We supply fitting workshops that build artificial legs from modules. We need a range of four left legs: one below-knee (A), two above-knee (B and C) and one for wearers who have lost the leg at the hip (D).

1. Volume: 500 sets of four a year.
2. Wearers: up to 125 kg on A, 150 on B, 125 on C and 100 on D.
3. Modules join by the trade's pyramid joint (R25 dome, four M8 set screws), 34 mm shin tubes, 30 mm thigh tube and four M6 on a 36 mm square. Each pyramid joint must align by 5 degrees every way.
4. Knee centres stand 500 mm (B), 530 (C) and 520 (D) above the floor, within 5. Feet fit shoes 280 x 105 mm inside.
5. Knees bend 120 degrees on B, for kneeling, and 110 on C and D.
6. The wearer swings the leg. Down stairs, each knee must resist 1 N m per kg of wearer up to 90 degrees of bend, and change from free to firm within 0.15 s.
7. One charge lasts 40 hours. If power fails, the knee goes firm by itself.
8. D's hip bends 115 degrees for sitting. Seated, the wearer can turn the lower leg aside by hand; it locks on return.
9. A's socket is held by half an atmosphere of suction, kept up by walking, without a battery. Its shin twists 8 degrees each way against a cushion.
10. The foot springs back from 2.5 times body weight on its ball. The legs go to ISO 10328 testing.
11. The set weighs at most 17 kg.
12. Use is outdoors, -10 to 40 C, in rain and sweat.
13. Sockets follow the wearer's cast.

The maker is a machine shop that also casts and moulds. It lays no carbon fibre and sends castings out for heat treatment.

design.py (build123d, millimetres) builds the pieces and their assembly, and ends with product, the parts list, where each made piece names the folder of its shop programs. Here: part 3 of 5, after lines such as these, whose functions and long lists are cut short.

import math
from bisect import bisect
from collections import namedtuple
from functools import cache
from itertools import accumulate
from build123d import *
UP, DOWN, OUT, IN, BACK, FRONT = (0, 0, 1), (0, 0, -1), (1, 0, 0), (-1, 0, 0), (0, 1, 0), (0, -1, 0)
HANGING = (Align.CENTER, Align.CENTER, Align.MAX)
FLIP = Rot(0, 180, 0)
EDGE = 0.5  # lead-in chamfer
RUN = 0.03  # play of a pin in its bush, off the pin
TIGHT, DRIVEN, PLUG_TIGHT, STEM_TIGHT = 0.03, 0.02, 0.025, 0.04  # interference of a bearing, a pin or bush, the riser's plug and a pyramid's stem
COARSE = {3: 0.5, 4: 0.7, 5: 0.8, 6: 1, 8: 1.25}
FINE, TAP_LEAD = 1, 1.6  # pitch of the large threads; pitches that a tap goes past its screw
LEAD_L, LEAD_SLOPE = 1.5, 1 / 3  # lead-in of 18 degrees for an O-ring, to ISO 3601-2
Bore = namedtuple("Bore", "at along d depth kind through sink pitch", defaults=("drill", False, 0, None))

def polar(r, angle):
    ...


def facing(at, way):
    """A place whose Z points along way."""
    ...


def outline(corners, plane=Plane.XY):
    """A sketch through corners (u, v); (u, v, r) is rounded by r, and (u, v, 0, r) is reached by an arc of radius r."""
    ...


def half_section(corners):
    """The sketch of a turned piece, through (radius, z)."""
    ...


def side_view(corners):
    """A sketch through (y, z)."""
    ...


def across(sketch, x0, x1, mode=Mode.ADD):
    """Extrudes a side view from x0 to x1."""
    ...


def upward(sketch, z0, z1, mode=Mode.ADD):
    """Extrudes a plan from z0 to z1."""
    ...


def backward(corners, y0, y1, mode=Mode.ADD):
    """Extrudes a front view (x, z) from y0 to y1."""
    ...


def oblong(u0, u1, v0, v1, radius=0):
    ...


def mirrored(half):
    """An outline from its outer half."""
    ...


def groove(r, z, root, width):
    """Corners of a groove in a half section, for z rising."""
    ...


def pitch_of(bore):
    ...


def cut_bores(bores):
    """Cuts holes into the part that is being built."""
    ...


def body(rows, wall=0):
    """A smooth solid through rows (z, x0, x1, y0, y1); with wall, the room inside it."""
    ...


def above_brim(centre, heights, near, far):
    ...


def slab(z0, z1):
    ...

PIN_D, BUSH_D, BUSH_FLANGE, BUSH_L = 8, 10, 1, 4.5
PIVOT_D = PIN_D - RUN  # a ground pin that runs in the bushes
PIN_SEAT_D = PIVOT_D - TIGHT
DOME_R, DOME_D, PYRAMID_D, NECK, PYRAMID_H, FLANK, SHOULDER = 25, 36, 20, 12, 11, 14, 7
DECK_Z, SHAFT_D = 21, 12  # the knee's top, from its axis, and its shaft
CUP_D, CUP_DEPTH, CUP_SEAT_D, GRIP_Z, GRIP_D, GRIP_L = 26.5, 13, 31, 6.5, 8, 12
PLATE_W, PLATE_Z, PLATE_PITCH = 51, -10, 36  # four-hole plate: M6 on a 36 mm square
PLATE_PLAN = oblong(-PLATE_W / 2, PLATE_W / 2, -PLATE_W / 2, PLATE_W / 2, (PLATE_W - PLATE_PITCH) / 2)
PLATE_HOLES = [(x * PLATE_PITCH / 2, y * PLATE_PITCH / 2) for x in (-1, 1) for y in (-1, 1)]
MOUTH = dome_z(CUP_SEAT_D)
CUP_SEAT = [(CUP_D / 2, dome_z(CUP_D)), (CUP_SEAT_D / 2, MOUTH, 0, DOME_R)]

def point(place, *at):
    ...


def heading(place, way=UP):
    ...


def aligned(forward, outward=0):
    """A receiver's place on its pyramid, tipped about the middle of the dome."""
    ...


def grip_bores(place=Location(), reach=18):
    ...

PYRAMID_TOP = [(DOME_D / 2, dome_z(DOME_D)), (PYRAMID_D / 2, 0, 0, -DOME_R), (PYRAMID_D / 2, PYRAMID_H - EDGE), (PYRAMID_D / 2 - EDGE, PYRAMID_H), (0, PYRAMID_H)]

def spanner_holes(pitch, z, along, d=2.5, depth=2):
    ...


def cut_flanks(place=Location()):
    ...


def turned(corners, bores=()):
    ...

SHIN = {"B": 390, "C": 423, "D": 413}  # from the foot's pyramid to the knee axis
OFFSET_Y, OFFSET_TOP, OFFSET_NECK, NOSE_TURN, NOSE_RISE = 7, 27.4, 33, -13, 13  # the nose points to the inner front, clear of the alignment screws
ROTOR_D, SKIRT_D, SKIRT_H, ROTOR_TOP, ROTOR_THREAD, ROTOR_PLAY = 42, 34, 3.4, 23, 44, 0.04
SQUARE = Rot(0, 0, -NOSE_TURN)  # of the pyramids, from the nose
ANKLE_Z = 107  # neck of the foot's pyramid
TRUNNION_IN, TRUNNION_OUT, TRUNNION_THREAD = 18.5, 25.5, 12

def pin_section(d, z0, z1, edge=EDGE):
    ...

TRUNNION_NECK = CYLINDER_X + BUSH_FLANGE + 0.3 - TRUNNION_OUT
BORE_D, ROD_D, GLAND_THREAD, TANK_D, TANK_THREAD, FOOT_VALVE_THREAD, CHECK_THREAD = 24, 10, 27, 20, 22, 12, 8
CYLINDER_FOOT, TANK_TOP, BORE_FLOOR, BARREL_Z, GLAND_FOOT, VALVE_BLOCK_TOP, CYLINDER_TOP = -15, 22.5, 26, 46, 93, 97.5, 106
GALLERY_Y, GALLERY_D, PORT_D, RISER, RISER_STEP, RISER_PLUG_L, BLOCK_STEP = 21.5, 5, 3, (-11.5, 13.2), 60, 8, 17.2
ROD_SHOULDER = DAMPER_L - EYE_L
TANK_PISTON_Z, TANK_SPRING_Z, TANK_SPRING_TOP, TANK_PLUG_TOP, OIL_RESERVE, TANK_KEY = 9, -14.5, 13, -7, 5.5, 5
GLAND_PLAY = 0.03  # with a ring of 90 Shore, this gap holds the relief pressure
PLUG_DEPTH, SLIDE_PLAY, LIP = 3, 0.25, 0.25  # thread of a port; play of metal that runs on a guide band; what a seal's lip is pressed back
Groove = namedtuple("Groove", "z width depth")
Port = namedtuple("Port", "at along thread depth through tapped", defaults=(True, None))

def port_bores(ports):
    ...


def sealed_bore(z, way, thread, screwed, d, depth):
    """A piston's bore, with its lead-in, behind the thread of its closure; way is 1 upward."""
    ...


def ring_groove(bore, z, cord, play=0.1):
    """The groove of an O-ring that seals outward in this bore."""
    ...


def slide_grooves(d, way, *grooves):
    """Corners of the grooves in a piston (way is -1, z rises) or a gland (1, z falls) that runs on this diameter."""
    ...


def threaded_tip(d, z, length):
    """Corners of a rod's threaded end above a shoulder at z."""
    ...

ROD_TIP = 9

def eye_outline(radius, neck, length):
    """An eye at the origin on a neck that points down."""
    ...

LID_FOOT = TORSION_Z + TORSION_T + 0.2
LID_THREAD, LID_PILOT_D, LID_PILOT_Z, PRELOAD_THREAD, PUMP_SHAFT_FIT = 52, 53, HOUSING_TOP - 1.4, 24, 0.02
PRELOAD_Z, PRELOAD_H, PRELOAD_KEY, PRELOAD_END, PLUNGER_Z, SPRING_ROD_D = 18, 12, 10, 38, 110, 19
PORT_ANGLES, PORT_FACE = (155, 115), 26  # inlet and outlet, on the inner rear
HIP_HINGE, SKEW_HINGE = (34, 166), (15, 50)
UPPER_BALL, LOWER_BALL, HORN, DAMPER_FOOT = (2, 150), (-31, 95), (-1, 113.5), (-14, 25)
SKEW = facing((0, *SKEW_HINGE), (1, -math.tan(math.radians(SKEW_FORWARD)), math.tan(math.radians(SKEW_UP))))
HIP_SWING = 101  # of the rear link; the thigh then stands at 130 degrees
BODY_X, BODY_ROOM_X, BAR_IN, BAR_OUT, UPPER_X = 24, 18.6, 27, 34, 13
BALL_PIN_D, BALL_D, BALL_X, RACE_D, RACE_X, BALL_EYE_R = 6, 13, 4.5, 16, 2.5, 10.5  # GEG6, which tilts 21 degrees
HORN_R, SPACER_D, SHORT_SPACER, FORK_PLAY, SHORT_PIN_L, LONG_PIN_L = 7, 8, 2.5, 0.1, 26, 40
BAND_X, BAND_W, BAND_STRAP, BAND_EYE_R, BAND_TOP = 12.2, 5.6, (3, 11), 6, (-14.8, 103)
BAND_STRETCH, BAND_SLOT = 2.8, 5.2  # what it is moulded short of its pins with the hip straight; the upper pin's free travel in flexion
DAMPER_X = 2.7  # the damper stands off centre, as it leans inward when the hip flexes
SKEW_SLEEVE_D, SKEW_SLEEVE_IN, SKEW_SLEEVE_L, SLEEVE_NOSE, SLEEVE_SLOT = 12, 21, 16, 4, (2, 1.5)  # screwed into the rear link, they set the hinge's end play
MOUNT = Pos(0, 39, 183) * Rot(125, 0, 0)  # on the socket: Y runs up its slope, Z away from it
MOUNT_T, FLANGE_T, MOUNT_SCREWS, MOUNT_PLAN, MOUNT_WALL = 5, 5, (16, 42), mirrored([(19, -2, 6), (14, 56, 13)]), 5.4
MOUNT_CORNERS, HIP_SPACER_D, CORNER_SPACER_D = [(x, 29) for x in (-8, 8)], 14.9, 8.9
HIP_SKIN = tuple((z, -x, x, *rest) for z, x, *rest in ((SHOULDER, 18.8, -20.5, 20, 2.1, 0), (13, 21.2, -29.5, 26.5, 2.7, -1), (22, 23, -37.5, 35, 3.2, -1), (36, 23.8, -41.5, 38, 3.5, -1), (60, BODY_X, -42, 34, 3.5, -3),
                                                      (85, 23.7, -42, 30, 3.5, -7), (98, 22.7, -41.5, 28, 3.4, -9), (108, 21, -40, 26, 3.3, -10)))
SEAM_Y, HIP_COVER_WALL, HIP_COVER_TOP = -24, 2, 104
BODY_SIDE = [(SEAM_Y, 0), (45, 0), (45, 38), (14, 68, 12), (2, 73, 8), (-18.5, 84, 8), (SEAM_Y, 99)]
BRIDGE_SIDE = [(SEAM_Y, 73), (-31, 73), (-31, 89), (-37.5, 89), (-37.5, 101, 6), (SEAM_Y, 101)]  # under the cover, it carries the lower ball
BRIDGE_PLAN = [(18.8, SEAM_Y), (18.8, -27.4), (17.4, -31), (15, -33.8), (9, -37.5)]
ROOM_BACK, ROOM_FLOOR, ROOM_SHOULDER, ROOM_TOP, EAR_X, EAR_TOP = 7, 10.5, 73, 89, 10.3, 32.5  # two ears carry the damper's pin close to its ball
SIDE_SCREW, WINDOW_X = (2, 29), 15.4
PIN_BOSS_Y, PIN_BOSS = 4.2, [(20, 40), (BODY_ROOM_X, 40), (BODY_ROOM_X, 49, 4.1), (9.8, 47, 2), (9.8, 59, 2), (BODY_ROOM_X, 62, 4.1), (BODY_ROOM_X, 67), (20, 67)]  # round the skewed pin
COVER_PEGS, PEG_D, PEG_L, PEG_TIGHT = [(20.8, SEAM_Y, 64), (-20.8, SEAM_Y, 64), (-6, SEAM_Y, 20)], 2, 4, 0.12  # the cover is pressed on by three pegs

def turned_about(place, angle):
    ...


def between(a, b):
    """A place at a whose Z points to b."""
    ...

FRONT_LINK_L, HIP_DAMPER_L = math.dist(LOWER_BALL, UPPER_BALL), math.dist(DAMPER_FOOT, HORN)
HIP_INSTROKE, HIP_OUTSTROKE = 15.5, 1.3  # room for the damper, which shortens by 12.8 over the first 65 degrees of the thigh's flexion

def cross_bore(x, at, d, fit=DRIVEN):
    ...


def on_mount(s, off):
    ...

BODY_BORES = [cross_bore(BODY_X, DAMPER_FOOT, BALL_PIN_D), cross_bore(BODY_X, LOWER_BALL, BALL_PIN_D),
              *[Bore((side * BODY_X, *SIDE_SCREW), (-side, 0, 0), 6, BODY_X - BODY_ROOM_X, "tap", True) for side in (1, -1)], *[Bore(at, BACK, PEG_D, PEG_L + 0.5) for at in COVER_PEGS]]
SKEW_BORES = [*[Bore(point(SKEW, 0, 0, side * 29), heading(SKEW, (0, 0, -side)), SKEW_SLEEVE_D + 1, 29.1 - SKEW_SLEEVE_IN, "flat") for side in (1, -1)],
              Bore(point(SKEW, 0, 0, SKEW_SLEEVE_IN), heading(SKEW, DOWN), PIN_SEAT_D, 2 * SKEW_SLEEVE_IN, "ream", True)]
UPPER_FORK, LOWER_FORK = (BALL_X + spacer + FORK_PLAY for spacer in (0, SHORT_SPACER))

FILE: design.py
def make_hip_body():
    floor = DAMPER_FOOT[1] - BAND_EYE_R - 2.5
    with BuildPart() as lower:
        add(body(HIP_SKIN))
        across(side_view(BODY_SIDE), -30, 30, Mode.INTERSECT)
        with BuildPart():
            across(side_view(BRIDGE_SIDE), -30, 30)
            upward(outline(mirrored(BRIDGE_PLAN)), 0, 110, Mode.INTERSECT)
        revolve(FLIP * half_section([(0, -SHOULDER), (DOME_D / 2, -SHOULDER), *PYRAMID_TOP]))
        cut_flanks(FLIP)
        backward(mirrored([(EAR_X, EAR_TOP), (EAR_X, floor, 4.1), (BODY_ROOM_X, floor, 4.1), (BODY_ROOM_X, ROOM_SHOULDER, 4.1)]), -50, ROOM_BACK, Mode.SUBTRACT)
        backward(oblong(DAMPER_X - UPPER_FORK, DAMPER_X + UPPER_FORK, ROOM_FLOOR, 50, 4.1), -50, ROOM_BACK, Mode.SUBTRACT)
        backward(oblong(-WINDOW_X, WINDOW_X, 60, ROOM_TOP, 4.1), -50, ROOM_BACK, Mode.SUBTRACT)
        backward(PIN_BOSS, PIN_BOSS_Y, ROOM_BACK)
        upward(outline(oblong(-BODY_ROOM_X, BODY_ROOM_X, SEAM_Y + 1.5, 40, 3.3)), ROOM_SHOULDER - 7, 110, Mode.SUBTRACT)
        backward(oblong(-LOWER_FORK, LOWER_FORK, 85, 110), -50, 0, Mode.SUBTRACT)
        backward(oblong(-12, 12, 58, 90, 7.5), 0, 40, Mode.SUBTRACT)  # the damper leans back into this notch
        cut_bores(BODY_BORES + SKEW_BORES)
    return lower.part


@cache
def hip_cover_form(wall=0):
    """The cover as a solid, or the room in it; its top rises toward the seam, for draft."""
    top = HIP_COVER_TOP - wall
    with BuildPart(mode=Mode.PRIVATE) as form:
        add(body(HIP_SKIN, wall))
        split(bisect_by=Plane((0, -42, top), z_dir=(0, -0.04, 1)), keep=Keep.BOTTOM)
        fillet(form.faces().sort_by(Axis.Z)[-1].edges(), 5 - wall)
        split(bisect_by=Plane.XZ.offset(0.2 - SEAM_Y - wall / 2))
    return form.part


def hip_cover_pegs():
    with BuildPart(mode=Mode.PRIVATE) as pegs:
        for x, y, z in COVER_PEGS:
            r = (PEG_D + PEG_TIGHT) / 2
            add(facing((x, y, z), BACK) * Solid.revolve(half_section([(0, -20), (r + 0.3, -20), (r, 0), (r, PEG_L - EDGE), (r - 0.3, PEG_L), (0, PEG_L)]).face(), 360, Axis.Z))
        add(body(HIP_SKIN, HIP_COVER_WALL / 2), mode=Mode.INTERSECT)
    return pegs.part


def hip_cover_openings():
    """The slot for the front link's eye, and the badge's recess."""
    slot = Solid.make_loft([(Pos(0, y) * outline(oblong(-x, x, 91 - x, 120, 4), Plane.XZ)).wire() for x, y in ((8.3, -45), (7.1, SEAM_Y + 2))])
    badge = Solid.extrude(Plane.XZ.offset(30) * Pos(0, 27) * Face(Wire([Edge.make_ellipse(11, 7)])), (0, -20, 0))
    return slot, badge - body(HIP_SKIN, 0.8)


def make_hip_cover():
    with BuildPart() as cover:
        add(hip_cover_form())
        add(hip_cover_form(HIP_COVER_WALL), mode=Mode.SUBTRACT)
        add(hip_cover_pegs())
        add(hip_cover_openings(), mode=Mode.SUBTRACT)
    return cover.part

REAR_LINK_BORES = [cross_bore(BAR_OUT, HIP_HINGE, PIN_SEAT_D, 0),
                   *[Bore(point(SKEW, 0, 0, side * 41), heading(SKEW, (0, 0, -side)), SKEW_SLEEVE_D, 15, "tap", True) for side in (1, -1)]]
HIP_STOP_X, HIP_STOP_Y, HIP_STOP_Z, STOP_LUG, LUG_FRONT = 19, 36.5, 144.3, 6, 30.5  # lugs in the rear link meet two ribs of the upper link
WEB_Y, WEB_FOOT, WEB_DIP, WEB_Z, WEB_END = LUG_FRONT, 65, 77, (83, 97), 23  # the web lies behind the damper's sweep
MILLED = 5  # inside corners


def rear_bar(side):
    """One bowed side of the rear link; its lower eye lies where the skewed hinge passes."""
    y, z = point(SKEW, 0, 0, side * (BAR_IN + BAR_OUT) / 2 / heading(SKEW)[0])[1:]
    top_y, top_z = HIP_HINGE
    with BuildSketch(mode=Mode.PRIVATE) as bar:
        add(outline([(y - 7, z + 1), (y + 7, z - 1), (top_y + 7, top_z, 0, -200), (top_y - 7, top_z), (y - 6.9, z + 1.5, 0, 260)]))
        with Locations((y, z)):
            Circle(10.5)
        with Locations(HIP_HINGE):
            Circle(9)
        fillet(bar.vertices().filter_by(lambda v: z + 1 < v.Y < top_z - 1), 8)
    return Plane.YZ * bar.sketch


def make_hip_rear_link():
    lug, lug_top = HIP_STOP_X, HIP_STOP_Z + STOP_LUG
    with BuildPart() as link:
        for side in (1, -1):
            across(rear_bar(side), side * lug, side * BAR_OUT)
        across(side_view(oblong(WEB_Y, HIP_STOP_Y, WEB_FOOT, WEB_Z[1])), -lug, lug)
        across(side_view(oblong(WEB_Y - 11, HIP_STOP_Y, WEB_Z[0] - 2, WEB_Z[1])), lug, WEB_END)
        backward([(-BAR_IN, 0), (BAR_IN, 0), (BAR_IN, WEB_Z[0], MILLED), (17.5, WEB_Z[0], MILLED), (12, WEB_FOOT, MILLED), (-10, WEB_FOOT, MILLED), (-BAR_IN, WEB_FOOT + 14, MILLED)], -20, 60, Mode.SUBTRACT)
        backward(mirrored([(6.5, WEB_DIP, MILLED), (17, WEB_Z[1], MILLED), (BAR_IN, WEB_Z[1], MILLED),
                           (BAR_IN, HIP_STOP_Z, MILLED), (lug, HIP_STOP_Z, 1.5), (lug, lug_top, 1.5), (BAR_IN, lug_top, MILLED), (BAR_IN, 190)]), -20, 60, Mode.SUBTRACT)
        for y0, y1 in ((0, LUG_FRONT), (HIP_STOP_Y, 60)):
            across(side_view(oblong(y0, y1, HIP_STOP_Z - 10, lug_top + 10)), -BAR_IN, BAR_IN, Mode.SUBTRACT)
        cut_bores(REAR_LINK_BORES)
    return link.part


FRONT_LINK = between(LOWER_BALL, UPPER_BALL)
LINK_HORN = point(FRONT_LINK.inverse(), 0, *HORN)[1:]
BAND_PIN = point(FRONT_LINK.inverse(), 0, *BAND_TOP)[1:]
FRONT_LINK_X, HORN_X, LINK_FOOT_X, HORN_ROOT = 8, 10, 3.5, LINK_HORN[0] - BALL_EYE_R - 0.7
HORN_ROOM = 12.2  # to each side of the horn's pin: the fork's slot ends short of the upper eye
FRONT_LINK_BORES = [cross_bore(LINK_FOOT_X, (0, 0), RACE_D, TIGHT), cross_bore(RACE_X, (0, FRONT_LINK_L), RACE_D, TIGHT), cross_bore(HORN_X, LINK_HORN, BALL_PIN_D, 0), cross_bore(LINK_FOOT_X, BAND_PIN, BALL_PIN_D, 0)]


def make_hip_front_link():
    """A slim, waisted bar with a ball at each end; behind it a fork for the damper, and the springs on half that lever."""
    top, (y, z), (band_y, band_z) = FRONT_LINK_L, LINK_HORN, BAND_PIN
    outer, inner = ([(side * LINK_FOOT_X, -12), (side * LINK_FOOT_X, 21, 3.3), (side * x, 24.5, 3), (side * x, 39, 18), (side * RACE_X, top - 12, 8), (side * RACE_X, top + 12)] for side, x in ((1, HORN_X), (-1, FRONT_LINK_X)))
    eye, round_eye = BALL_EYE_R, BALL_EYE_R - 0.1
    back = [(eye - 2.7, -eye, round_eye), (band_y + 6.2, band_z + 1.5, 4), (band_y + 4, z - 8, 3.3), (y + HORN_R, z - 3, 5), (y + HORN_R, z + 4.5, 6), (eye, z + 12.5, 10), (eye, top + eye, round_eye)]
    front = [(-eye, top + eye, round_eye), (-eye, top - 2, 10), (-0.5, top / 2 + 3, 70), (-eye, 2, 10), (-eye, -eye, round_eye)]
    with BuildPart() as link:
        across(side_view(back + front), -FRONT_LINK_X, HORN_X)
        backward(outer + inner[::-1], -20, 30, Mode.INTERSECT)
        across(side_view(oblong(-20, HORN_ROOT - 4, 0, top)), FRONT_LINK_X, HORN_X, Mode.SUBTRACT)
        backward(oblong(DAMPER_X - UPPER_FORK, DAMPER_X + UPPER_FORK, z - HORN_ROOM, z + HORN_ROOM, 3.2), HORN_ROOT, 30, Mode.SUBTRACT)
        cut_bores(FRONT_LINK_BORES)
    return link.part


def swung(y, z):
    """Where a point of the rear link lies at full flexion."""
    return point(turned_about(facing((0, *HIP_HINGE), IN), HIP_SWING), 0, y, z)[1:]


UPPER_HUB_X, FOLD_X, FOLD_BACK, FORK_BACK, FLANGE_END = BAR_IN - BUSH_FLANGE - 0.1, 9.5, 12, UPPER_BALL[0] + BALL_EYE_R + 1, 54
EXTENSION_RIB = [(HIP_STOP_Y, 157.5, 4.9), (HIP_STOP_Y, HIP_STOP_Z), (41, HIP_STOP_Z, 2), (43, 159, 20), (43, 173, 7)]
UPPER_SIDE = [on_mount(-2.5, MOUNT_T), on_mount(FLANGE_END, MOUNT_T), on_mount(FLANGE_END, MOUNT_T + FLANGE_T), (*on_mount(30, MOUNT_T + FLANGE_T), 5), (4, 180, 40), (-4.5, 154, 12),
              (-4.5, 143.5, 6.5), (6, 143.5, 6.5), (21, 159, 12), *EXTENSION_RIB]
UPPER_HUB = [(*swung(LUG_FRONT - 5, HIP_STOP_Z), 2), swung(LUG_FRONT, HIP_STOP_Z), (*swung(LUG_FRONT, 158), 4.9), (27, 158, 4), *EXTENSION_RIB]
FLANGE_PLAN = mirrored([(UPPER_X + 0.1, 30), (UPPER_X + 0.1, FLANGE_END - 0.2, UPPER_X - 0.5)])  # the flange ends round its upper screw
UPPER_BORES = [cross_bore(UPPER_HUB_X, HIP_HINGE, BUSH_D, 0), cross_bore(UPPER_X, UPPER_BALL, BALL_PIN_D), Bore((UPPER_X, 28.5, 179.5), IN, 6.5, 2 * UPPER_X, through=True),
               Bore(point(MOUNT, 0, MOUNT_SCREWS[0], 34), heading(MOUNT, DOWN), 15, 34 - MOUNT_T - FLANGE_T, "flat"),
               *[Bore(point(MOUNT, 0, s, MOUNT_T + FLANGE_T), heading(MOUNT, DOWN), 8.5, FLANGE_T, through=True) for s in MOUNT_SCREWS]]
MOUNT_BORES = [*[Bore((0, s, MOUNT_T), DOWN, 8.5, MOUNT_T, through=True) for s in MOUNT_SCREWS], *[Bore((*at, MOUNT_T), DOWN, 5.5, MOUNT_T, through=True, sink=11.2) for at in MOUNT_CORNERS]]
HIP_SPACER, CORNER_SPACER = oblong(4.25, HIP_SPACER_D / 2, 0, MOUNT_WALL), oblong(2.75, CORNER_SPACER_D / 2, 0, MOUNT_WALL)
# The nut plate goes on under the seat bone, so that the wearer's weight reaches the hip in metal; it is buried in rigid foam
NUT_PLATE_T, SEAT_Z, SEAT_T, SEAT_BACK, SEAT_COVER = 10, 188, 8, 125, 4
NUT_PLATE_IN = -MOUNT_WALL - NUT_PLATE_T
NUT_PLATE_PLAN = [(-19, 0), (19, 0), (19, 60, 20), (30, 85, 20), (30, SEAT_BACK, 22), (-34, SEAT_BACK, 22), (-34, 75, 20), (-19, 52, 20)]
MOUNT_FIXINGS = [*[((0, s), 8, HIP_SPACER_D) for s in MOUNT_SCREWS], *[(at, 5, CORNER_SPACER_D) for at in MOUNT_CORNERS]]  # place, thread, spacer
NUT_PLATE_BORES = [Bore(point(MOUNT, *at, -MOUNT_WALL), heading(MOUNT, DOWN), thread, NUT_PLATE_T, "tap", True) for at, thread, _ in MOUNT_FIXINGS]


def on_slope(z, off):
    """(y, z) at this height on a plane that is parallel to the mount."""
    (y0, z0), (y1, z1) = on_mount(0, off), on_mount(1, off)
    return y0 + (y1 - y0) * (z - z0) / (z1 - z0), z


def make_hip_upper_link():
    with BuildPart() as link:
        across(side_view(UPPER_SIDE), -UPPER_X, UPPER_X)
        across(side_view(UPPER_HUB), -UPPER_HUB_X, UPPER_HUB_X)
        backward(mirrored([(UPPER_FORK - 1, 156), (FOLD_X, 172, 10), (FOLD_X, 200, 3.3)]), -20, FOLD_BACK, Mode.SUBTRACT)  # the front link folds in here
        backward(oblong(-UPPER_FORK, UPPER_FORK, 120, 165, 3.3), -20, FORK_BACK, Mode.SUBTRACT)
        extrude(MOUNT * (outline(oblong(-20, 20, 35, 60)) - outline(FLANGE_PLAN)), 20, dir=heading(MOUNT), mode=Mode.SUBTRACT)
        cut_bores(UPPER_BORES)
    return link.part


def make_hip_mounting_plate():
    with BuildPart() as plate:
        upward(outline(MOUNT_PLAN), 0, MOUNT_T)
        cut_bores(MOUNT_BORES)
    return plate.part


def make_hip_spacer():
    return turned(HIP_SPACER)


def make_corner_spacer():
    return turned(CORNER_SPACER)


def make_hip_nut_plate():
    with BuildPart() as plate:
        top = SEAT_Z + SEAT_T
        across(side_view([on_mount(54, -MOUNT_WALL), (*on_slope(SEAT_Z, -MOUNT_WALL), 3), (70, SEAT_Z), (SEAT_BACK, top - 3), (SEAT_BACK, top),
                          (*on_slope(top, NUT_PLATE_IN), 12), (*on_mount(54, NUT_PLATE_IN), 5)]), -40, 40)
        upward(outline(NUT_PLATE_PLAN), SEAT_Z - 1, 260, Mode.INTERSECT)
        cut_bores(NUT_PLATE_BORES)
    return plate.part


# In stance it lengthens against the upper needle. In swing it shortens, at first freely by a bypass; the piston covers that from 16 to 23 degrees, and the lower needle ends the stride.
# Its lever is 33 in extension and 13 at heel strike, where 100 kg pull 2.9 kN, or 145 bar; a relief valve in the piston opens at 200 bar.
HIP_BORE, HIP_ROD_D, HIP_CYLINDER_X, HIP_CYLINDER_FOOT, HIP_FLOOR, HIP_PISTON_H, HIP_GLAND_L, HIP_GLAND_THREAD = 18, 8, 11.7, 11.5, 13.5, 12, 14, 20
FOAM_D, FOAM_H, FOAM_CAP_D, FOAM_CAP_L, HIP_GLAND_SCREW, HIP_TIP_D, HIP_TIP_L, PISTON_VALVE_L = 9, 31, 10, 5, 6, 6, 8, 8
HIP_PISTON_Z = HIP_FLOOR + HIP_INSTROKE
HIP_PISTON_TOP = HIP_PISTON_Z + HIP_PISTON_H
HIP_GLAND_Z = HIP_PISTON_TOP + HIP_OUTSTROKE
HIP_CYLINDER_TOP = HIP_GLAND_Z + HIP_GLAND_L
HIP_RIB_Y, HIP_GALLERY_Y, HIP_EYE_L = -23.3, -17, 17
FOOT_EYE_R, FOOT_EYE_X, FOOT_EYE_TOP = 12, 3, HIP_CYLINDER_FOOT + 1  # the cylinder's eye is the head of a rod end for this race, to ISO 12240-4
STANCE_X, STANCE_Z, STRIDE_X, STRIDE_Z, BYPASS_Z = 5.5, HIP_GLAND_Z - 1.2, -4, HIP_FLOOR + 2.2, HIP_PISTON_Z - 8
HIP_GLAND_RING_Z = HIP_GLAND_Z + 2.3
HIP_PISTON_BAND, HIP_PISTON_SEAL = Groove(HIP_PISTON_Z + 1, 5.6, 1.55), Groove(HIP_PISTON_Z + 8, 2.2, 2.45)
HIP_ROD_BAND, HIP_ROD_SEAL, HIP_WIPER = Groove(HIP_GLAND_Z + 2, 2.5, 1.55), Groove(HIP_GLAND_Z + 5.7, 3.5, 2), Groove(HIP_GLAND_Z + 10.6, 2.3, 2)
HIP_CROSS_PORT = Port((HIP_CYLINDER_X, HIP_GALLERY_Y, BYPASS_Z + 5), IN, 4, HIP_CYLINDER_X + 1, tapped=7.3)
HIP_FILL_PORT = Port((STANCE_X, HIP_RIB_Y, BYPASS_Z), BACK, 5, 10, False)
HIP_BLEED_PORT = Port((STANCE_X + 0.3, HIP_GALLERY_Y, HIP_CYLINDER_TOP), DOWN, 5, HIP_CYLINDER_TOP - BYPASS_Z - EDGE, False)
HIP_CYLINDER_BORES = [*sealed_bore(HIP_CYLINDER_TOP, -1, HIP_GLAND_THREAD, HIP_GLAND_SCREW, HIP_BORE, HIP_CYLINDER_TOP - HIP_FLOOR),
                      *[Bore((STRIDE_X, HIP_GALLERY_Y, HIP_CYLINDER_TOP), DOWN, *size) for size in ((FOAM_D, FOAM_H + FOAM_CAP_L, "flat"), (FOAM_CAP_D, FOAM_CAP_L + TAP_LEAD * FINE, "tap"))],
                      cross_bore(FOOT_EYE_X, (0, 0), RACE_D, TIGHT)]
HIP_OIL_BORES = [Bore((STRIDE_X, HIP_GALLERY_Y, STRIDE_Z + 5), DOWN, PORT_D, 5), *port_bores([HIP_BLEED_PORT, HIP_CROSS_PORT, HIP_FILL_PORT]), Bore(HIP_FILL_PORT.at, BACK, 2, 17.5, through=True),
                 *[Bore((x, HIP_RIB_Y, z), BACK, *size) for x, z in ((STANCE_X, STANCE_Z), (STRIDE_X, STRIDE_Z)) for size in ((4.2, 12), (2, 17.5, "drill", True), (5, 3.4, "tap"))]]
HIP_PISTON_R, HIP_GLAND_R, HIP_ROD_SHOULDER = (HIP_BORE - SLIDE_PLAY) / 2, (HIP_BORE - GLAND_PLAY) / 2, HIP_DAMPER_L - HIP_EYE_L
HIP_ROD = [(0, HIP_PISTON_Z), (HIP_PISTON_R - 0.3, HIP_PISTON_Z), (HIP_PISTON_R, HIP_PISTON_Z + 0.3), *slide_grooves(HIP_BORE, -1, HIP_PISTON_BAND, HIP_PISTON_SEAL), (HIP_PISTON_R, HIP_PISTON_TOP - 0.9),
           (HIP_PISTON_R - 0.9, HIP_PISTON_TOP), (HIP_ROD_D / 2, HIP_PISTON_TOP, 0.8), (HIP_ROD_D / 2, HIP_ROD_SHOULDER - 0.75),
           (HIP_ROD_D / 2 - 0.75 * LEAD_SLOPE, HIP_ROD_SHOULDER), *threaded_tip(HIP_TIP_D, HIP_ROD_SHOULDER, HIP_TIP_L)]
HIP_ROD_BORES = [Bore((0, 0, HIP_PISTON_Z), UP, 5, PISTON_VALVE_L + TAP_LEAD * COARSE[5], "tap"), Bore((0, 0, HIP_PISTON_Z), UP, 2, HIP_PISTON_H + 2.6), Bore((HIP_ROD_D / 2, 0, HIP_PISTON_TOP + 1.7), IN, 1.7, HIP_ROD_D, through=True)]
HIP_GLAND = [((HIP_ROD_D + SLIDE_PLAY) / 2, HIP_GLAND_Z + 1.2), (HIP_ROD_D / 2 + 1.5, HIP_GLAND_Z), (HIP_GLAND_R - EDGE, HIP_GLAND_Z), (HIP_GLAND_R, HIP_GLAND_Z + EDGE), *ring_groove(HIP_BORE, HIP_GLAND_RING_Z, 1.5, GLAND_PLAY),
             (HIP_GLAND_R, HIP_CYLINDER_TOP - HIP_GLAND_SCREW), (HIP_GLAND_THREAD / 2 - EDGE, HIP_CYLINDER_TOP - HIP_GLAND_SCREW), (HIP_GLAND_THREAD / 2, HIP_CYLINDER_TOP - HIP_GLAND_SCREW + EDGE),
             (HIP_GLAND_THREAD / 2, HIP_CYLINDER_TOP), ((HIP_ROD_D + SLIDE_PLAY) / 2, HIP_CYLINDER_TOP), *slide_grooves(HIP_ROD_D, 1, HIP_ROD_BAND, HIP_ROD_SEAL, HIP_WIPER)]
HIP_GLAND_BORES = spanner_holes(15.5, HIP_CYLINDER_TOP, DOWN, 1.7, 2.5)
HIP_EYE_X = 4
HIP_EYE_BORES = [cross_bore(HIP_EYE_X, (0, 0), RACE_D, TIGHT), Bore((0, 0, -HIP_EYE_L), UP, HIP_TIP_D, 10, "tap", True)]


def make_hip_cylinder():
    x, eye, foot = HIP_CYLINDER_X, FOOT_EYE_R, HIP_CYLINDER_FOOT
    lug = [(HIP_RIB_Y, FOOT_EYE_TOP), (HIP_RIB_Y, foot), (-eye, foot, MILLED), (-eye, 0), (0, -eye, 0, -eye), (eye, 0, 0, -eye), (eye, FOOT_EYE_TOP)]
    with BuildPart() as cylinder:
        upward(outline([(-x, x, 11), (-x, HIP_RIB_Y, 2), (x, HIP_RIB_Y, 2), (x, x, 11)]), HIP_CYLINDER_FOOT, HIP_CYLINDER_TOP)
        across(side_view(lug), -FOOT_EYE_X, FOOT_EYE_X)
        cut_bores(HIP_CYLINDER_BORES + HIP_OIL_BORES)
    return cylinder.part


def make_hip_rod():
    return turned(HIP_ROD, HIP_ROD_BORES)


def make_hip_gland():
    return turned(HIP_GLAND, HIP_GLAND_BORES)


def make_hip_rod_eye():
    with BuildPart() as eye:
        across(eye_outline(BALL_EYE_R, 10, HIP_EYE_L), -HIP_EYE_X, HIP_EYE_X)
        for side in (1, -1):  # the ring is as narrow as its race, and tilts freely in the link's fork
            across(side_view(oblong(-12, 12, -11, 12)), side * RACE_X, side * HIP_EYE_X, Mode.SUBTRACT)
        cut_bores(HIP_EYE_BORES)
    return eye.part


SLEEVE_ROOT = SKEW_SLEEVE_D / 2 - 0.65
HINGE_SLEEVE = [(PIN_D / 2 + 0.3, 0), (SLEEVE_ROOT, 0), (SLEEVE_ROOT, SLEEVE_NOSE), (SKEW_SLEEVE_D / 2, SLEEVE_NOSE + 0.65), (SKEW_SLEEVE_D / 2, SKEW_SLEEVE_L), (PIN_D / 2, SKEW_SLEEVE_L), (PIN_D / 2, 0.3)]


def make_hinge_sleeve():
    width, depth = SLEEVE_SLOT
    with BuildPart() as sleeve:
        revolve(half_section(HINGE_SLEEVE))
        across(side_view(oblong(-width / 2, width / 2, SKEW_SLEEVE_L - depth, SKEW_SLEEVE_L)), -SKEW_SLEEVE_D, SKEW_SLEEVE_D, Mode.SUBTRACT)
    return sleeve.part


def make_hip_spring():
    """Polyurethane of 54 Shore D, 42 N a mm. It is drawn as moulded, into its pins, which stretch it to 117 N with the hip straight."""
    length, (thick, wide), face = math.dist(DAMPER_FOOT, BAND_TOP), BAND_STRAP, Plane(between(DAMPER_FOOT, BAND_TOP) * Plane.YZ.offset(BAND_W / 2).location)
    lower, upper = BAND_STRETCH / 2, length - BAND_STRETCH / 2
    slot = (0, upper - BAND_SLOT / 2), (0, upper)
    with BuildPart() as spring:
        with BuildSketch(mode=Mode.PRIVATE) as side:
            add(outline(oblong(-wide / 2, wide / 2, lower, upper)))
            with Locations((0, lower)):
                Circle(BAND_EYE_R)
            SlotCenterPoint(*slot, 2 * BAND_EYE_R)
            fillet(side.vertices().filter_by(lambda v: abs(abs(v.X) - wide / 2) < 0.01), 8)
        extrude(face * side.sketch, thick, dir=IN)
        with Locations(*(face * Pos(0, s) for s in (lower, upper))):
            Cylinder(BAND_EYE_R, BAND_W, align=HANGING)
        with BuildSketch(face):
            with Locations((0, lower)):
                Circle(BALL_PIN_D / 2)
            SlotCenterPoint(*slot, BALL_PIN_D)
        extrude(amount=-BAND_W, mode=Mode.SUBTRACT)
    return spring.part


def make_ball():
    r = math.sqrt((BALL_D / 2) ** 2 - BALL_X ** 2)
    return turned([(BALL_PIN_D / 2, -BALL_X), (r, -BALL_X), (r, BALL_X, 0, -BALL_D / 2), (BALL_PIN_D / 2, BALL_X)])


def make_ball_race():
    radius = BALL_D / 2 + RUN
    r = math.sqrt(radius ** 2 - RACE_X ** 2)
    return turned([(RACE_D / 2, -RACE_X), (RACE_D / 2, RACE_X), (r, RACE_X), (r, -RACE_X, 0, radius)])


HINGE_PIN_L, BAND_PIN_X = 70, BAND_X + BAND_W


def make_hip_hinge_pin():
    return turned(pin_section(PIVOT_D, 0, HINGE_PIN_L))


def make_clevis_pin(grip):
    r, end = (BALL_PIN_D - RUN) / 2, -grip
    return turned([(0, end - 2.3), (r, end - 2.3), *groove(r, end - 0.37, 2.5, 0.74), (r, 0), (4.5, 0), (4.5, 1.5, 0.8), (0, 1.5)])


# Rows are (z, x0, x1, y0, y1); trim lines are heights at even angles from the outer side round by the back; lean is the way off the model; the finger on the outer side is (y, z)
Socket = namedtuple("Socket", "rows centre trim inner_trim floor window valve lean wall corner finger")
SOCKET_WALL, INNER_WALL, NEST, SOCKET_CORNER, BASE_PLATE_D, BASE_PLATE_T = 4.2, 1.6, 0.6, 7, 61, 20
GASKET_T, SQUEEZE, TAPE_T, PLATE_SPACER_D, WELL_D, WELL_FLOOR, AIR_Z = 1, 0.2, 1.2, 10, 38, 3, 7.5
BED = 0.25  # resin between a formed wall and what is bedded on it
PLATE_FLOOR, WINDOW_TURN = SOCKET_WALL + BASE_PLATE_T, 20
SOCKETS = {
    "A": Socket(((0, -37, 38, -37, 38), (33, -42, 46.5, -43, 46), (76, -46, 50.5, -50, 47.5), (118, -50, 52.3, -56, 46.7), (160, -55, 54.5, -65, 46),
                 (201, -61, 58, -72, 47), (242, -63, 61.5, -76.5, 49), (292, -65, 64, -81.5, 50)), (-1, -14),
                (280, 263, 236, 245, 262, 259, 245, 266), (279, 262, 235, 244, 261, 258, 244, 265), PLATE_FLOOR, None, None, (0, -0.06, 1), SOCKET_WALL, SOCKET_CORNER, None),
    "B": Socket(((11, -27.5, 41, -32, 25.8), (25, -37.5, 54, -45, 27.3), (39, -44, 63, -55, 29), (62, -53, 74, -65.5, 32.5), (103, -57.5, 83, -70, 39), (143, -57.5, 86.5, -69.5, 45), (182, -57.5, 89.5, -69, 51),
                 (222, -57.5, 93.5, -68, 61), (261, -57.5, 100.5, -67.5, 73), (292, -59, 105, -68, 81), (325, -66, 111.5, -76, 88), (355, -69.5, 115, -79, 93), (412, -72, 121, -80.5, 102)), (22, 5),
                (390, 370, 318, 301, 296, 293, 290, 288, 286, 285, 284, 284, 285, 286, 288, 291, 296, 301, 306, 311, 316, 321, 338, 380),
                (388, 372, 347, 328, 318, 313, 312, 316, 325, 329, 342, 373), 34,
                ((-49, 104, 11), (14, 100, 200), (60, 108, 23), (76, 249, 16), (14, 246, 200), (-44, 231, 11)), (-121, 52), (0.045, 0.075, 1), 5, 9.5,
                ((-70, 318), (-22, 333, 16), (-17, 379, 10), (19, 379, 8), (27, 314, 18), (75, 306))),
    "C": Socket(((-3, -29, 34, -29, 34), (17, -44, 42, -44, 42), (31, -52.5, 46.5, -52.5, 46), (52, -61, 52.5, -60, 51), (78, -64, 59, -61.5, 56), (118, -65, 66, -62, 63), (158, -66, 73, -62, 70),
                 (197, -69, 82.5, -64, 80), (220, -73, 86.5, -68, 84), (248, -83, 90, -79, 88), (288, -86, 93.5, -82, 92), (352, -87.5, 99, -83.5, 98.5)), (2, 3),
                (332, 318, 246, 222, 217, 214, 212, 210, 208, 207, 206, 206, 207, 208, 210, 213, 217, 223, 230, 238, 247, 255, 263, 292),
                (334, 310, 272, 250, 240, 235, 234, 236, 242, 252, 272, 321), 19.2,
                ((-57, 70, 7), (48, 66, 10), (77, 222, 10), (6, 190, 200), (-54, 164, 7)), (-120, 42), (0.03, 0.05, 1), SOCKET_WALL, 22,
                ((-66, 255), (-2, 274, 14), (0, 322, 8.5), (18, 322, 8.5), (29, 234, 16), (72, 224)))}
AIR_PORT = (6.35, 25.4 / 28)  # 1/4-28 with a 3 mm passage
AIR_ANGLE = PORT_ANGLES[0]
FINGER_X = 55  # the finger is cut from the side, as far in as this
ANCHOR_D, ANCHOR_FLANGE, ANCHOR_FLANGE_T, ANCHOR_NECK, ANCHOR_SPIGOT, ANCHOR_PLATE_D, ANCHOR_PLATE_FOOT = 37, 40, 2.5, 32, 6, 42, 35


def keyed_rim(d, z0, z1):
    """Corners of a plate's rim, with two grooves for the resin."""
    r = d / 2
    return [(0, z0), (r - 1, z0), (r, z0 + 1), *groove(r, z1 - 6.5, r - 1, 2), *groove(r, z1 - 2.8, r - 1, 2), (r, z1)]


BASE_PLATE = [*keyed_rim(BASE_PLATE_D, 0, BASE_PLATE_T), (WELL_D / 2, BASE_PLATE_T), (WELL_D / 2, WELL_FLOOR), (0, WELL_FLOOR)]
AIR_SEAT = facing((*polar(BASE_PLATE_D / 2 - 0.5, AIR_ANGLE), AIR_Z), (*polar(1, AIR_ANGLE), 0))
BASE_PLATE_BORES = [*[Bore((x, y, 0), UP, 6, 12.2, "tap") for x, y in PLATE_HOLES], Bore(point(AIR_SEAT, 0, 0, 0.5), heading(AIR_SEAT, DOWN), 8, 0.5, "flat"),
                    Bore(point(AIR_SEAT, 0, 0, 0), heading(AIR_SEAT, DOWN), AIR_PORT[0], 6, "tap", pitch=AIR_PORT[1]), Bore(point(AIR_SEAT, 0, 0, 0), heading(AIR_SEAT, DOWN), 3, 13, through=True)]
# The round ends of sockets B and C stand on their anchors' flanges, and four M6 draw a plate down on each anchor from inside.
ANCHOR_SEAT, PYRAMID_SEAT, PYRAMID_NECK = SOCKETS["B"].rows[0][0], SOCKETS["C"].rows[0][0], PLATE_Z - GASKET_T + SQUEEZE
ANCHOR_FLOOR = {leg: SOCKETS[leg].rows[0][0] + SOCKETS[leg].wall for leg in "BC"}
ANCHOR_TOP, ANCHOR_PLATE_T, ANCHOR_SCREWS = ANCHOR_FLOOR["B"] + ANCHOR_SPIGOT, SOCKETS["B"].floor - ANCHOR_FLOOR["B"], [polar(10, a) for a in range(45, 360, 90)]
ANCHOR = [(0, CUP_DEPTH), (CUP_D / 2, CUP_DEPTH), *CUP_SEAT, (17, MOUTH), (ANCHOR_D / 2, 3), (ANCHOR_D / 2, ANCHOR_SEAT - ANCHOR_FLANGE_T), (ANCHOR_FLANGE / 2, ANCHOR_SEAT - 1),
          (ANCHOR_FLANGE / 2, ANCHOR_SEAT), (ANCHOR_NECK / 2, ANCHOR_SEAT), *pin_section(ANCHOR_NECK, ANCHOR_SEAT, ANCHOR_TOP)[3:]]
ANCHOR_BORES = grip_bores() + [Bore((x, y, ANCHOR_TOP), DOWN, 6, ANCHOR_TOP - CUP_DEPTH, "tap", True) for x, y in ANCHOR_SCREWS]
FLANGE_Z, SPIGOT_END = PYRAMID_NECK - PYRAMID_SEAT, PYRAMID_NECK - ANCHOR_FLOOR["C"] - ANCHOR_SPIGOT  # of socket C's anchor, from its pyramid's neck
PYRAMID_ANCHOR = [*pin_section(ANCHOR_NECK, SPIGOT_END, FLANGE_Z)[:3], (ANCHOR_NECK / 2, FLANGE_Z), (ANCHOR_FLANGE / 2, FLANGE_Z), (ANCHOR_FLANGE / 2, FLANGE_Z + 1), *PYRAMID_TOP]
PYRAMID_ANCHOR_BORES = [Bore((x, y, SPIGOT_END), UP, 6, 9.6, "tap") for x, y in ANCHOR_SCREWS]
ANCHOR_PLATE = [(0, ANCHOR_SPIGOT), (ANCHOR_NECK / 2 + 0.1, ANCHOR_SPIGOT), (ANCHOR_NECK / 2 + 0.1, BED), (ANCHOR_PLATE_FOOT / 2, BED), *keyed_rim(ANCHOR_PLATE_D, ANCHOR_SPIGOT, ANCHOR_PLATE_T)[2:], (0, ANCHOR_PLATE_T)]
ANCHOR_PLATE_BORES = [Bore((x, y, ANCHOR_PLATE_T), DOWN, 6.6, ANCHOR_PLATE_T - ANCHOR_SPIGOT, through=True, sink=13.44) for x, y in ANCHOR_SCREWS]
# The valve's seat goes through a flat of the inner socket from inside, and a ring clamps that wall on the gasket under the seat's flange
VALVE_D, VALVE_BORE, VALVE_FLANGE, VALVE_RING_D, VALVE_RIM, VALVE_FLAT = 18, 12, 26, 24, 3, 8.5
BRIM_RIVET_Z = {"B": 275, "C": 197}  # at the back, far above where the skin seals, the frame hangs on the inner socket by a rivet


def on_skin(solid, start, way):
    """The place where a ray from inside leaves a body, its Z pointing out."""
    at, normal = max(solid.find_intersection_points(Axis(start, way)), key=lambda found: (found[0] - Vector(start)).dot(Vector(way)))
    return Plane(origin=at, x_dir=Vector(UP).cross(normal), z_dir=normal).location


@cache
def valve_seat(leg):
    angle, z = SOCKETS[leg].valve
    return on_skin(body(SOCKETS[leg].rows), (*SOCKETS[leg].centre, z), (*polar(1, angle), 0))


@cache
def brim_rivet(leg):
    return on_skin(body(SOCKETS[leg].rows), (*SOCKETS[leg].centre, BRIM_RIVET_Z[leg]), BACK)


def beside_finger(leg):
    finger = SOCKETS[leg].finger
    return side_view([*finger, (finger[-1][0], 420), (finger[0][0], 420)])


def window(leg):
    return Rot(0, 0, WINDOW_TURN) * outline(SOCKETS[leg].window, Plane.XZ).face()


@cache
def limb(leg, wall, floor, corner):
    """The socket's shape, one wall further in, above a floor with a rounded edge."""
    with BuildPart(mode=Mode.PRIVATE) as shape:
        add(body(SOCKETS[leg].rows, wall))
        if wall > 0:
            add(slab(-10, floor), mode=Mode.SUBTRACT)
        fillet(shape.faces().sort_by(Axis.Z)[0].edges(), corner)
    return shape.part


def frame_model(leg):
    wall = SOCKETS[leg].wall
    return limb(leg, wall, SOCKETS[leg].rows[0][0] + wall, SOCKETS[leg].corner - wall)


def inner_model(leg, wall=INNER_WALL):
    """The room in the inner socket or, without a wall, its outside."""
    socket = SOCKETS[leg]
    with BuildPart(mode=Mode.PRIVATE) as model:
        add(limb(leg, socket.wall + NEST + wall, socket.floor + TAPE_T + wall, 2 * SOCKET_CORNER - wall))
        if socket.valve:
            split(bisect_by=Plane(valve_seat(leg)).offset(-VALVE_FLAT - wall), keep=Keep.BOTTOM)
    return model.part


def through_wall(place, d):
    return Bore(point(place, 0, 0, 3), heading(place, DOWN), d, 13, through=True)

def rivet_holes(leg):
    return [through_wall(brim_rivet(leg), 4.2)] if leg in BRIM_RIVET_Z else []


def frame_holes(leg):
    fixing = [Bore((x, y, -1), UP, PLATE_SPACER_D + 0.2, SOCKET_WALL + 2, through=True) for x, y in PLATE_HOLES]
    anchor = [Bore((0, 0, SOCKETS[leg].rows[0][0] - 1), UP, ANCHOR_NECK + 1, SOCKETS[leg].wall + 2, "flat")]
    air = through_wall(Pos(0, 0, SOCKET_WALL) * AIR_SEAT * Pos(0, 0, 8), 8) if leg == "A" else through_wall(valve_seat(leg), VALVE_RING_D)
    return (fixing if leg == "A" else anchor) + rivet_holes(leg) + [air]


def inner_holes(leg):
    return [Bore((*polar(12, AIR_ANGLE), PLATE_FLOOR), UP, 3, 4, through=True) if leg == "A" else through_wall(valve_seat(leg) * Pos(0, 0, -VALVE_FLAT / 2), VALVE_D + 0.5), *rivet_holes(leg)]


def socket_frame(leg):
    socket = SOCKETS[leg]
    with BuildPart() as frame:
        add(limb(leg, 0, socket.rows[0][0], socket.corner))
        add(frame_model(leg), mode=Mode.SUBTRACT)
        add(above_brim(socket.centre, socket.trim, 30, 130), mode=Mode.SUBTRACT)
        if socket.window:
            extrude(window(leg), 120, dir=(*polar(1, WINDOW_TURN - 90), 0), mode=Mode.SUBTRACT)
            across(beside_finger(leg), FINGER_X, 130, Mode.SUBTRACT)
        cut_bores(frame_holes(leg))
    return frame.part


def inner_socket(leg):
    socket = SOCKETS[leg]
    with BuildPart() as inner:
        add(inner_model(leg, 0))
        add(inner_model(leg), mode=Mode.SUBTRACT)
        add(above_brim(socket.centre, socket.inner_trim, 30, 130), mode=Mode.SUBTRACT)
        cut_bores(inner_holes(leg))
    return inner.part


def make_shin_socket():
    return socket_frame("A")


def make_shin_socket_lining():
    return inner_socket("A")


def make_long_socket_frame():
    return socket_frame("B")


def make_long_inner_socket():
    return inner_socket("B")


def make_short_socket_frame():
    return socket_frame("C")


def make_short_inner_socket():
    return inner_socket("C")


def make_socket_base_plate():
    return turned(BASE_PLATE, BASE_PLATE_BORES)


def gasket_outline():
    with BuildSketch(mode=Mode.PRIVATE) as gasket:
        add(outline(PLATE_PLAN))
        with Locations(*PLATE_HOLES):
            Circle(PLATE_SPACER_D / 2, mode=Mode.SUBTRACT)
    return gasket.sketch


def make_socket_gasket():
    with BuildPart() as gasket:
        upward(gasket_outline(), 0, GASKET_T)
    return gasket.part


def make_socket_anchor():
    return turned(ANCHOR, ANCHOR_BORES)


def make_anchor_plate():
    return turned(ANCHOR_PLATE, ANCHOR_PLATE_BORES)


def make_pyramid_anchor():
    with BuildPart() as anchor:
        revolve(half_section(PYRAMID_ANCHOR))
        cut_flanks()
        cut_bores(PYRAMID_ANCHOR_BORES)
    return anchor.part


def make_bedding(leg):  # resin that leads the load from the socket's wall into its plate
    plate = turned([*keyed_rim(BASE_PLATE_D, 0, BASE_PLATE_T), (0, BASE_PLATE_T)] if leg == "A" else [(0, 0), (ANCHOR_PLATE_FOOT / 2, 0), *ANCHOR_PLATE[3:]])
    wall = SOCKETS[leg].wall
    with BuildPart() as resin:
        add(limb(leg, wall + BED, SOCKETS[leg].rows[0][0] + wall, SOCKETS[leg].corner - wall))
        add(slab(-10, SOCKETS[leg].floor), mode=Mode.INTERSECT)
        with Locations((0, 0, ANCHOR_FLOOR.get(leg, SOCKET_WALL))):
            add(plate, mode=Mode.SUBTRACT)
        if leg == "A":
            cut_bores(frame_holes(leg)[-1:])
    return resin.part


VALVE_GASKET_Z = -VALVE_FLAT - INNER_WALL - GASKET_T + SQUEEZE


def make_valve_seat():
    return turned([(VALVE_BORE / 2, VALVE_GASKET_Z - 2), (VALVE_FLANGE / 2, VALVE_GASKET_Z - 2, 1.5), (VALVE_FLANGE / 2, VALVE_GASKET_Z), (VALVE_D / 2, VALVE_GASKET_Z),
                   (VALVE_D / 2, VALVE_RIM), (VALVE_BORE / 2, VALVE_RIM)])


def make_valve_ring():
    r = VALVE_RING_D / 2 - 0.1
    return turned([(VALVE_D / 2, -VALVE_FLAT), (r - EDGE, -VALVE_FLAT), (r, EDGE - VALVE_FLAT), (r, 0.2), (14, 0.2), (14, VALVE_RIM, 1.5), (VALVE_D / 2, VALVE_RIM)], spanner_holes(22.5, VALVE_RIM, DOWN, 2))


def make_socket_valve(knob):
    return turned([(1.5, -8), (VALVE_BORE / 2, -8), (VALVE_BORE / 2, VALVE_RIM), (8, VALVE_RIM), (8, VALVE_RIM + knob, 1.5), (0, VALVE_RIM + knob), (0, 1), (1.5, 1)])


PELVIS_WALL, PELVIS_CENTRE = 5, (-71, 111)
PELVIS = tuple((*row, 2.2, PELVIS_CENTRE[1]) for row in (
    (168, -40, 34, 68, 150), (185, -88, 60, 45, 182), (205, -140, 77, 26, 208), (235, -205, 84, 6, 221), (270, -234, 85, -8, 224),
    (330, -222, 73, 1, 216), (362, -204, 66, 12, 208), (395, -188, 45, 27, 196), (420, -183, 33, 33, 190)))
HIP_SEAT = ((-50, -60, 50, -32, 108, 2.3), (-34, -54, 47, -28, 101, 2.5), (-22, -47, 43, -23, 93, 2.65), (-12, -38, 36, -16, 81, 2.8), (0, -26, 26, -7, 63, 3))
PELVIS_TRIM = (405, 408, 402, 395, 384, 362, 363, 375)
LEG_OPENING = ((-270, 280), (-150, 260, 200), (-68, 248, 40), (-42, 205, 30), (-45, 150), (-270, 150))
SLIT_X, SLIT_W, STRAP_Z, STRAP_W, STRAP_T, LOOP_X, LOOP_SPAN, LOOP_WIRE = -96, 2, 306, 44, 2, -74, 12, 3
STRAP_ENDS = (-222, -36)
RIVET_X = (-206, -51, -6)


@cache
def on_belly(x):
    return on_skin(body(PELVIS), (x, PELVIS_CENTRE[1], STRAP_Z), FRONT)


def pelvis_outside():
    return body(PELVIS) + MOUNT * body(HIP_SEAT)


def pelvis_holes():
    return [through_wall(MOUNT * Pos(*at), spacer + 0.1) for at, _, spacer in MOUNT_FIXINGS] + [through_wall(on_belly(x), 4.2) for x in RIVET_X]


def make_pelvic_socket():
    with BuildPart() as socket:
        add(pelvis_outside())
        add(body(PELVIS, PELVIS_WALL) - slab(0, PELVIS[0][0] + PELVIS_WALL), mode=Mode.SUBTRACT)
        add(MOUNT * (body(HIP_SEAT, PELVIS_WALL + 0.3) - slab(-MOUNT_WALL, 10)), mode=Mode.SUBTRACT)
        add(above_brim(PELVIS_CENTRE, PELVIS_TRIM, 40, 190), mode=Mode.SUBTRACT)
        backward(LEG_OPENING, -50, 260, Mode.SUBTRACT)
        backward(oblong(SLIT_X - SLIT_W / 2, SLIT_X + SLIT_W / 2, 200, 430), -50, 80, Mode.SUBTRACT)
        cut_bores(pelvis_holes())
    return socket.part


def make_seat_bedding():
    skin = NUT_PLATE_IN - SEAT_COVER
    with BuildPart() as foam:
        add(body(PELVIS, PELVIS_WALL + 0.7) - slab(0, PELVIS[0][0] + PELVIS_WALL + 0.15))
        add(MOUNT * (body(HIP_SEAT, PELVIS_WALL + 0.7) - slab(-MOUNT_WALL, 10)))
        with BuildPart(mode=Mode.INTERSECT):
            upward(outline(oblong(-41, 100, 0, 230)), PELVIS[0][0], SEAT_Z + SEAT_T + SEAT_COVER)
            extrude(MOUNT * Pos(0, -10) * outline([(100, skin), (100, 30), (-41, 30), (-41, skin + 10), (-24, skin, 20)], Plane.XZ), 130, dir=heading(MOUNT, BACK))
        add(make_hip_nut_plate(), mode=Mode.SUBTRACT)
        cut_bores(NUT_PLATE_BORES)
    return foam.part


def loop_place():
    return on_belly(LOOP_X) * Pos(0, 0, LOOP_WIRE / 2 + STRAP_T + 0.2)


def strap(side, rivet):
    """Webbing that lies on the socket and turns back round the loop."""
    x = LOOP_X + side * LOOP_SPAN / 2
    with BuildPart() as band:
        add(body(PELVIS, -STRAP_T))
        backward(oblong(*sorted((x, STRAP_ENDS[side > 0])), STRAP_Z - STRAP_W / 2, STRAP_Z + STRAP_W / 2), -50, 100, Mode.INTERSECT)
        add(body(PELVIS), mode=Mode.SUBTRACT)
        with Locations(loop_place() * Pos(side * LOOP_SPAN / 2, 0) * Rot(90, 0, 0)):
            Cylinder(LOOP_WIRE / 2 + STRAP_T, STRAP_W - 1)
            Cylinder(LOOP_WIRE / 2, 2 * STRAP_W, mode=Mode.SUBTRACT)
        with Locations(on_belly(rivet)):
            Cylinder(2.1, 20, mode=Mode.SUBTRACT)
    return band.part


def make_strap():
    return strap(-1, RIVET_X[0])


def make_chafe():
    return strap(1, RIVET_X[1])


def make_strap_loop():
    with BuildPart() as loop:
        path = outline(oblong(-LOOP_SPAN / 2, LOOP_SPAN / 2, -STRAP_W / 2 - 3.5, STRAP_W / 2 + 3.5, 3)).wire()
        with BuildSketch(Plane(origin=path @ 0, z_dir=path % 0)):
            Circle(LOOP_WIRE / 2)
        sweep(path=path)
    return loop.part


def make_rivet(grip, head):
    return turned([(0, -grip - 1.2), (4, -grip - 1.2), (4, -grip), (2, -grip), (2, 0), (head / 2, 0), (head / 2, 0.6), (0, head / 4, 0, -head)])


# ---------------------------------------------------------------- threads that are cut on the lathe
def male(d, pitch, z0, z1):
    return {"male": True, "d": d, "pitch": pitch, "from": [0, 0, z0], "to": [0, 0, z1]}


def female(d, pitch, z0, z1):
    return {**male(d, pitch, z0, z1), "male": False}


def tapped(bores):
    return [{"male": False, "d": b.d, "pitch": pitch_of(b), "from": b.at, "to": point(facing(b.at, b.along), 0, 0, b.depth)} for b in bores if b.kind == "tap"]


ROTOR_RING_THREAD = male(ROTOR_THREAD, FINE, ROTOR_TOP + ROTOR_PLAY, OFFSET_TOP)
OFFSET_THREAD = {**female(ROTOR_THREAD, FINE, 0, 0), "from": [0, OFFSET_Y, OFFSET_TOP], "to": [0, OFFSET_Y, ROTOR_TOP - 2]}
HINGE_SLEEVE_THREAD = male(SKEW_SLEEVE_D, FINE, SLEEVE_NOSE, SKEW_SLEEVE_L)
TRUNNION_SCREW_THREAD = male(TRUNNION_THREAD, FINE, TRUNNION_NECK, -1.6)
GLAND_OUTSIDE = male(GLAND_THREAD, FINE, 100.4, CYLINDER_TOP - 1.6)
TANK_PLUG_OUTSIDE = male(TANK_THREAD, FINE, TANK_PLUG_TOP - 2, CYLINDER_FOOT + 2)
ROD_THREAD = male(8, COARSE[8], ROD_SHOULDER + ROD_TIP, ROD_SHOULDER + 1.6 * COARSE[8])
PUMP_SHAFT_THREAD = female(PRELOAD_THREAD, FINE, CUP_DEPTH, PRELOAD_END)
HOUSING_THREAD = female(LID_THREAD, FINE, LID_PILOT_Z - 0.2, LID_FOOT - 0.5)
LID_OUTSIDE = male(LID_THREAD, FINE, LID_FOOT, LID_PILOT_Z - 1.6)
PRELOAD_OUTSIDE = male(PRELOAD_THREAD, FINE, PRELOAD_H, 0)
HIP_GLAND_OUTSIDE = male(HIP_GLAND_THREAD, FINE, HIP_CYLINDER_TOP - HIP_GLAND_SCREW, HIP_CYLINDER_TOP)
HIP_ROD_THREAD = male(HIP_TIP_D, COARSE[HIP_TIP_D], HIP_ROD_SHOULDER + HIP_TIP_L, HIP_ROD_SHOULDER + 1.6 * COARSE[HIP_TIP_D])


# ---------------------------------------------------------------- the four legs: where each stands, how it is aligned, and how it goes together
FOOT = {"A": Pos(-587, 8) * Rot(0, 0, -39), "B": Pos(-217, 12) * Rot(0, 0, -42), "C": Pos(166, -6) * Rot(0, 0, -46), "D": Pos(550, -40) * Rot(0, 0, -44)}
LEAN = {"A": (-1.5, 1.5), "B": (3, -1.5), "C": (4, -1.5), "D": (0.6, -1)}
TOE_OUT = 8
ANKLE = {leg: FOOT[leg] * Pos(0, 0, ANKLE_Z) for leg in FOOT}
PYLON = {leg: ANKLE[leg] * aligned(*LEAN[leg]) for leg in FOOT}
KNEE = {leg: PYLON[leg] * Pos(0, 0, SHIN[leg]) * Rot(0, 0, -TOE_OUT) for leg in SHIN}
KNEE_TOP = {leg: KNEE[leg] * Pos(0, 0, DECK_Z + SHOULDER) for leg in SHIN}
DOUBLE = KNEE_TOP["C"] * aligned(-3, 1)
OFFSET = KNEE_TOP["D"] * aligned(2.5)
BOWL_AT = OFFSET * SQUARE.inverse()
ROTOR_AXIS = BOWL_AT * Pos(0, OFFSET_Y) * SQUARE
OFFSET_PYRAMID = ROTOR_AXIS * Pos(0, 0, OFFSET_NECK)
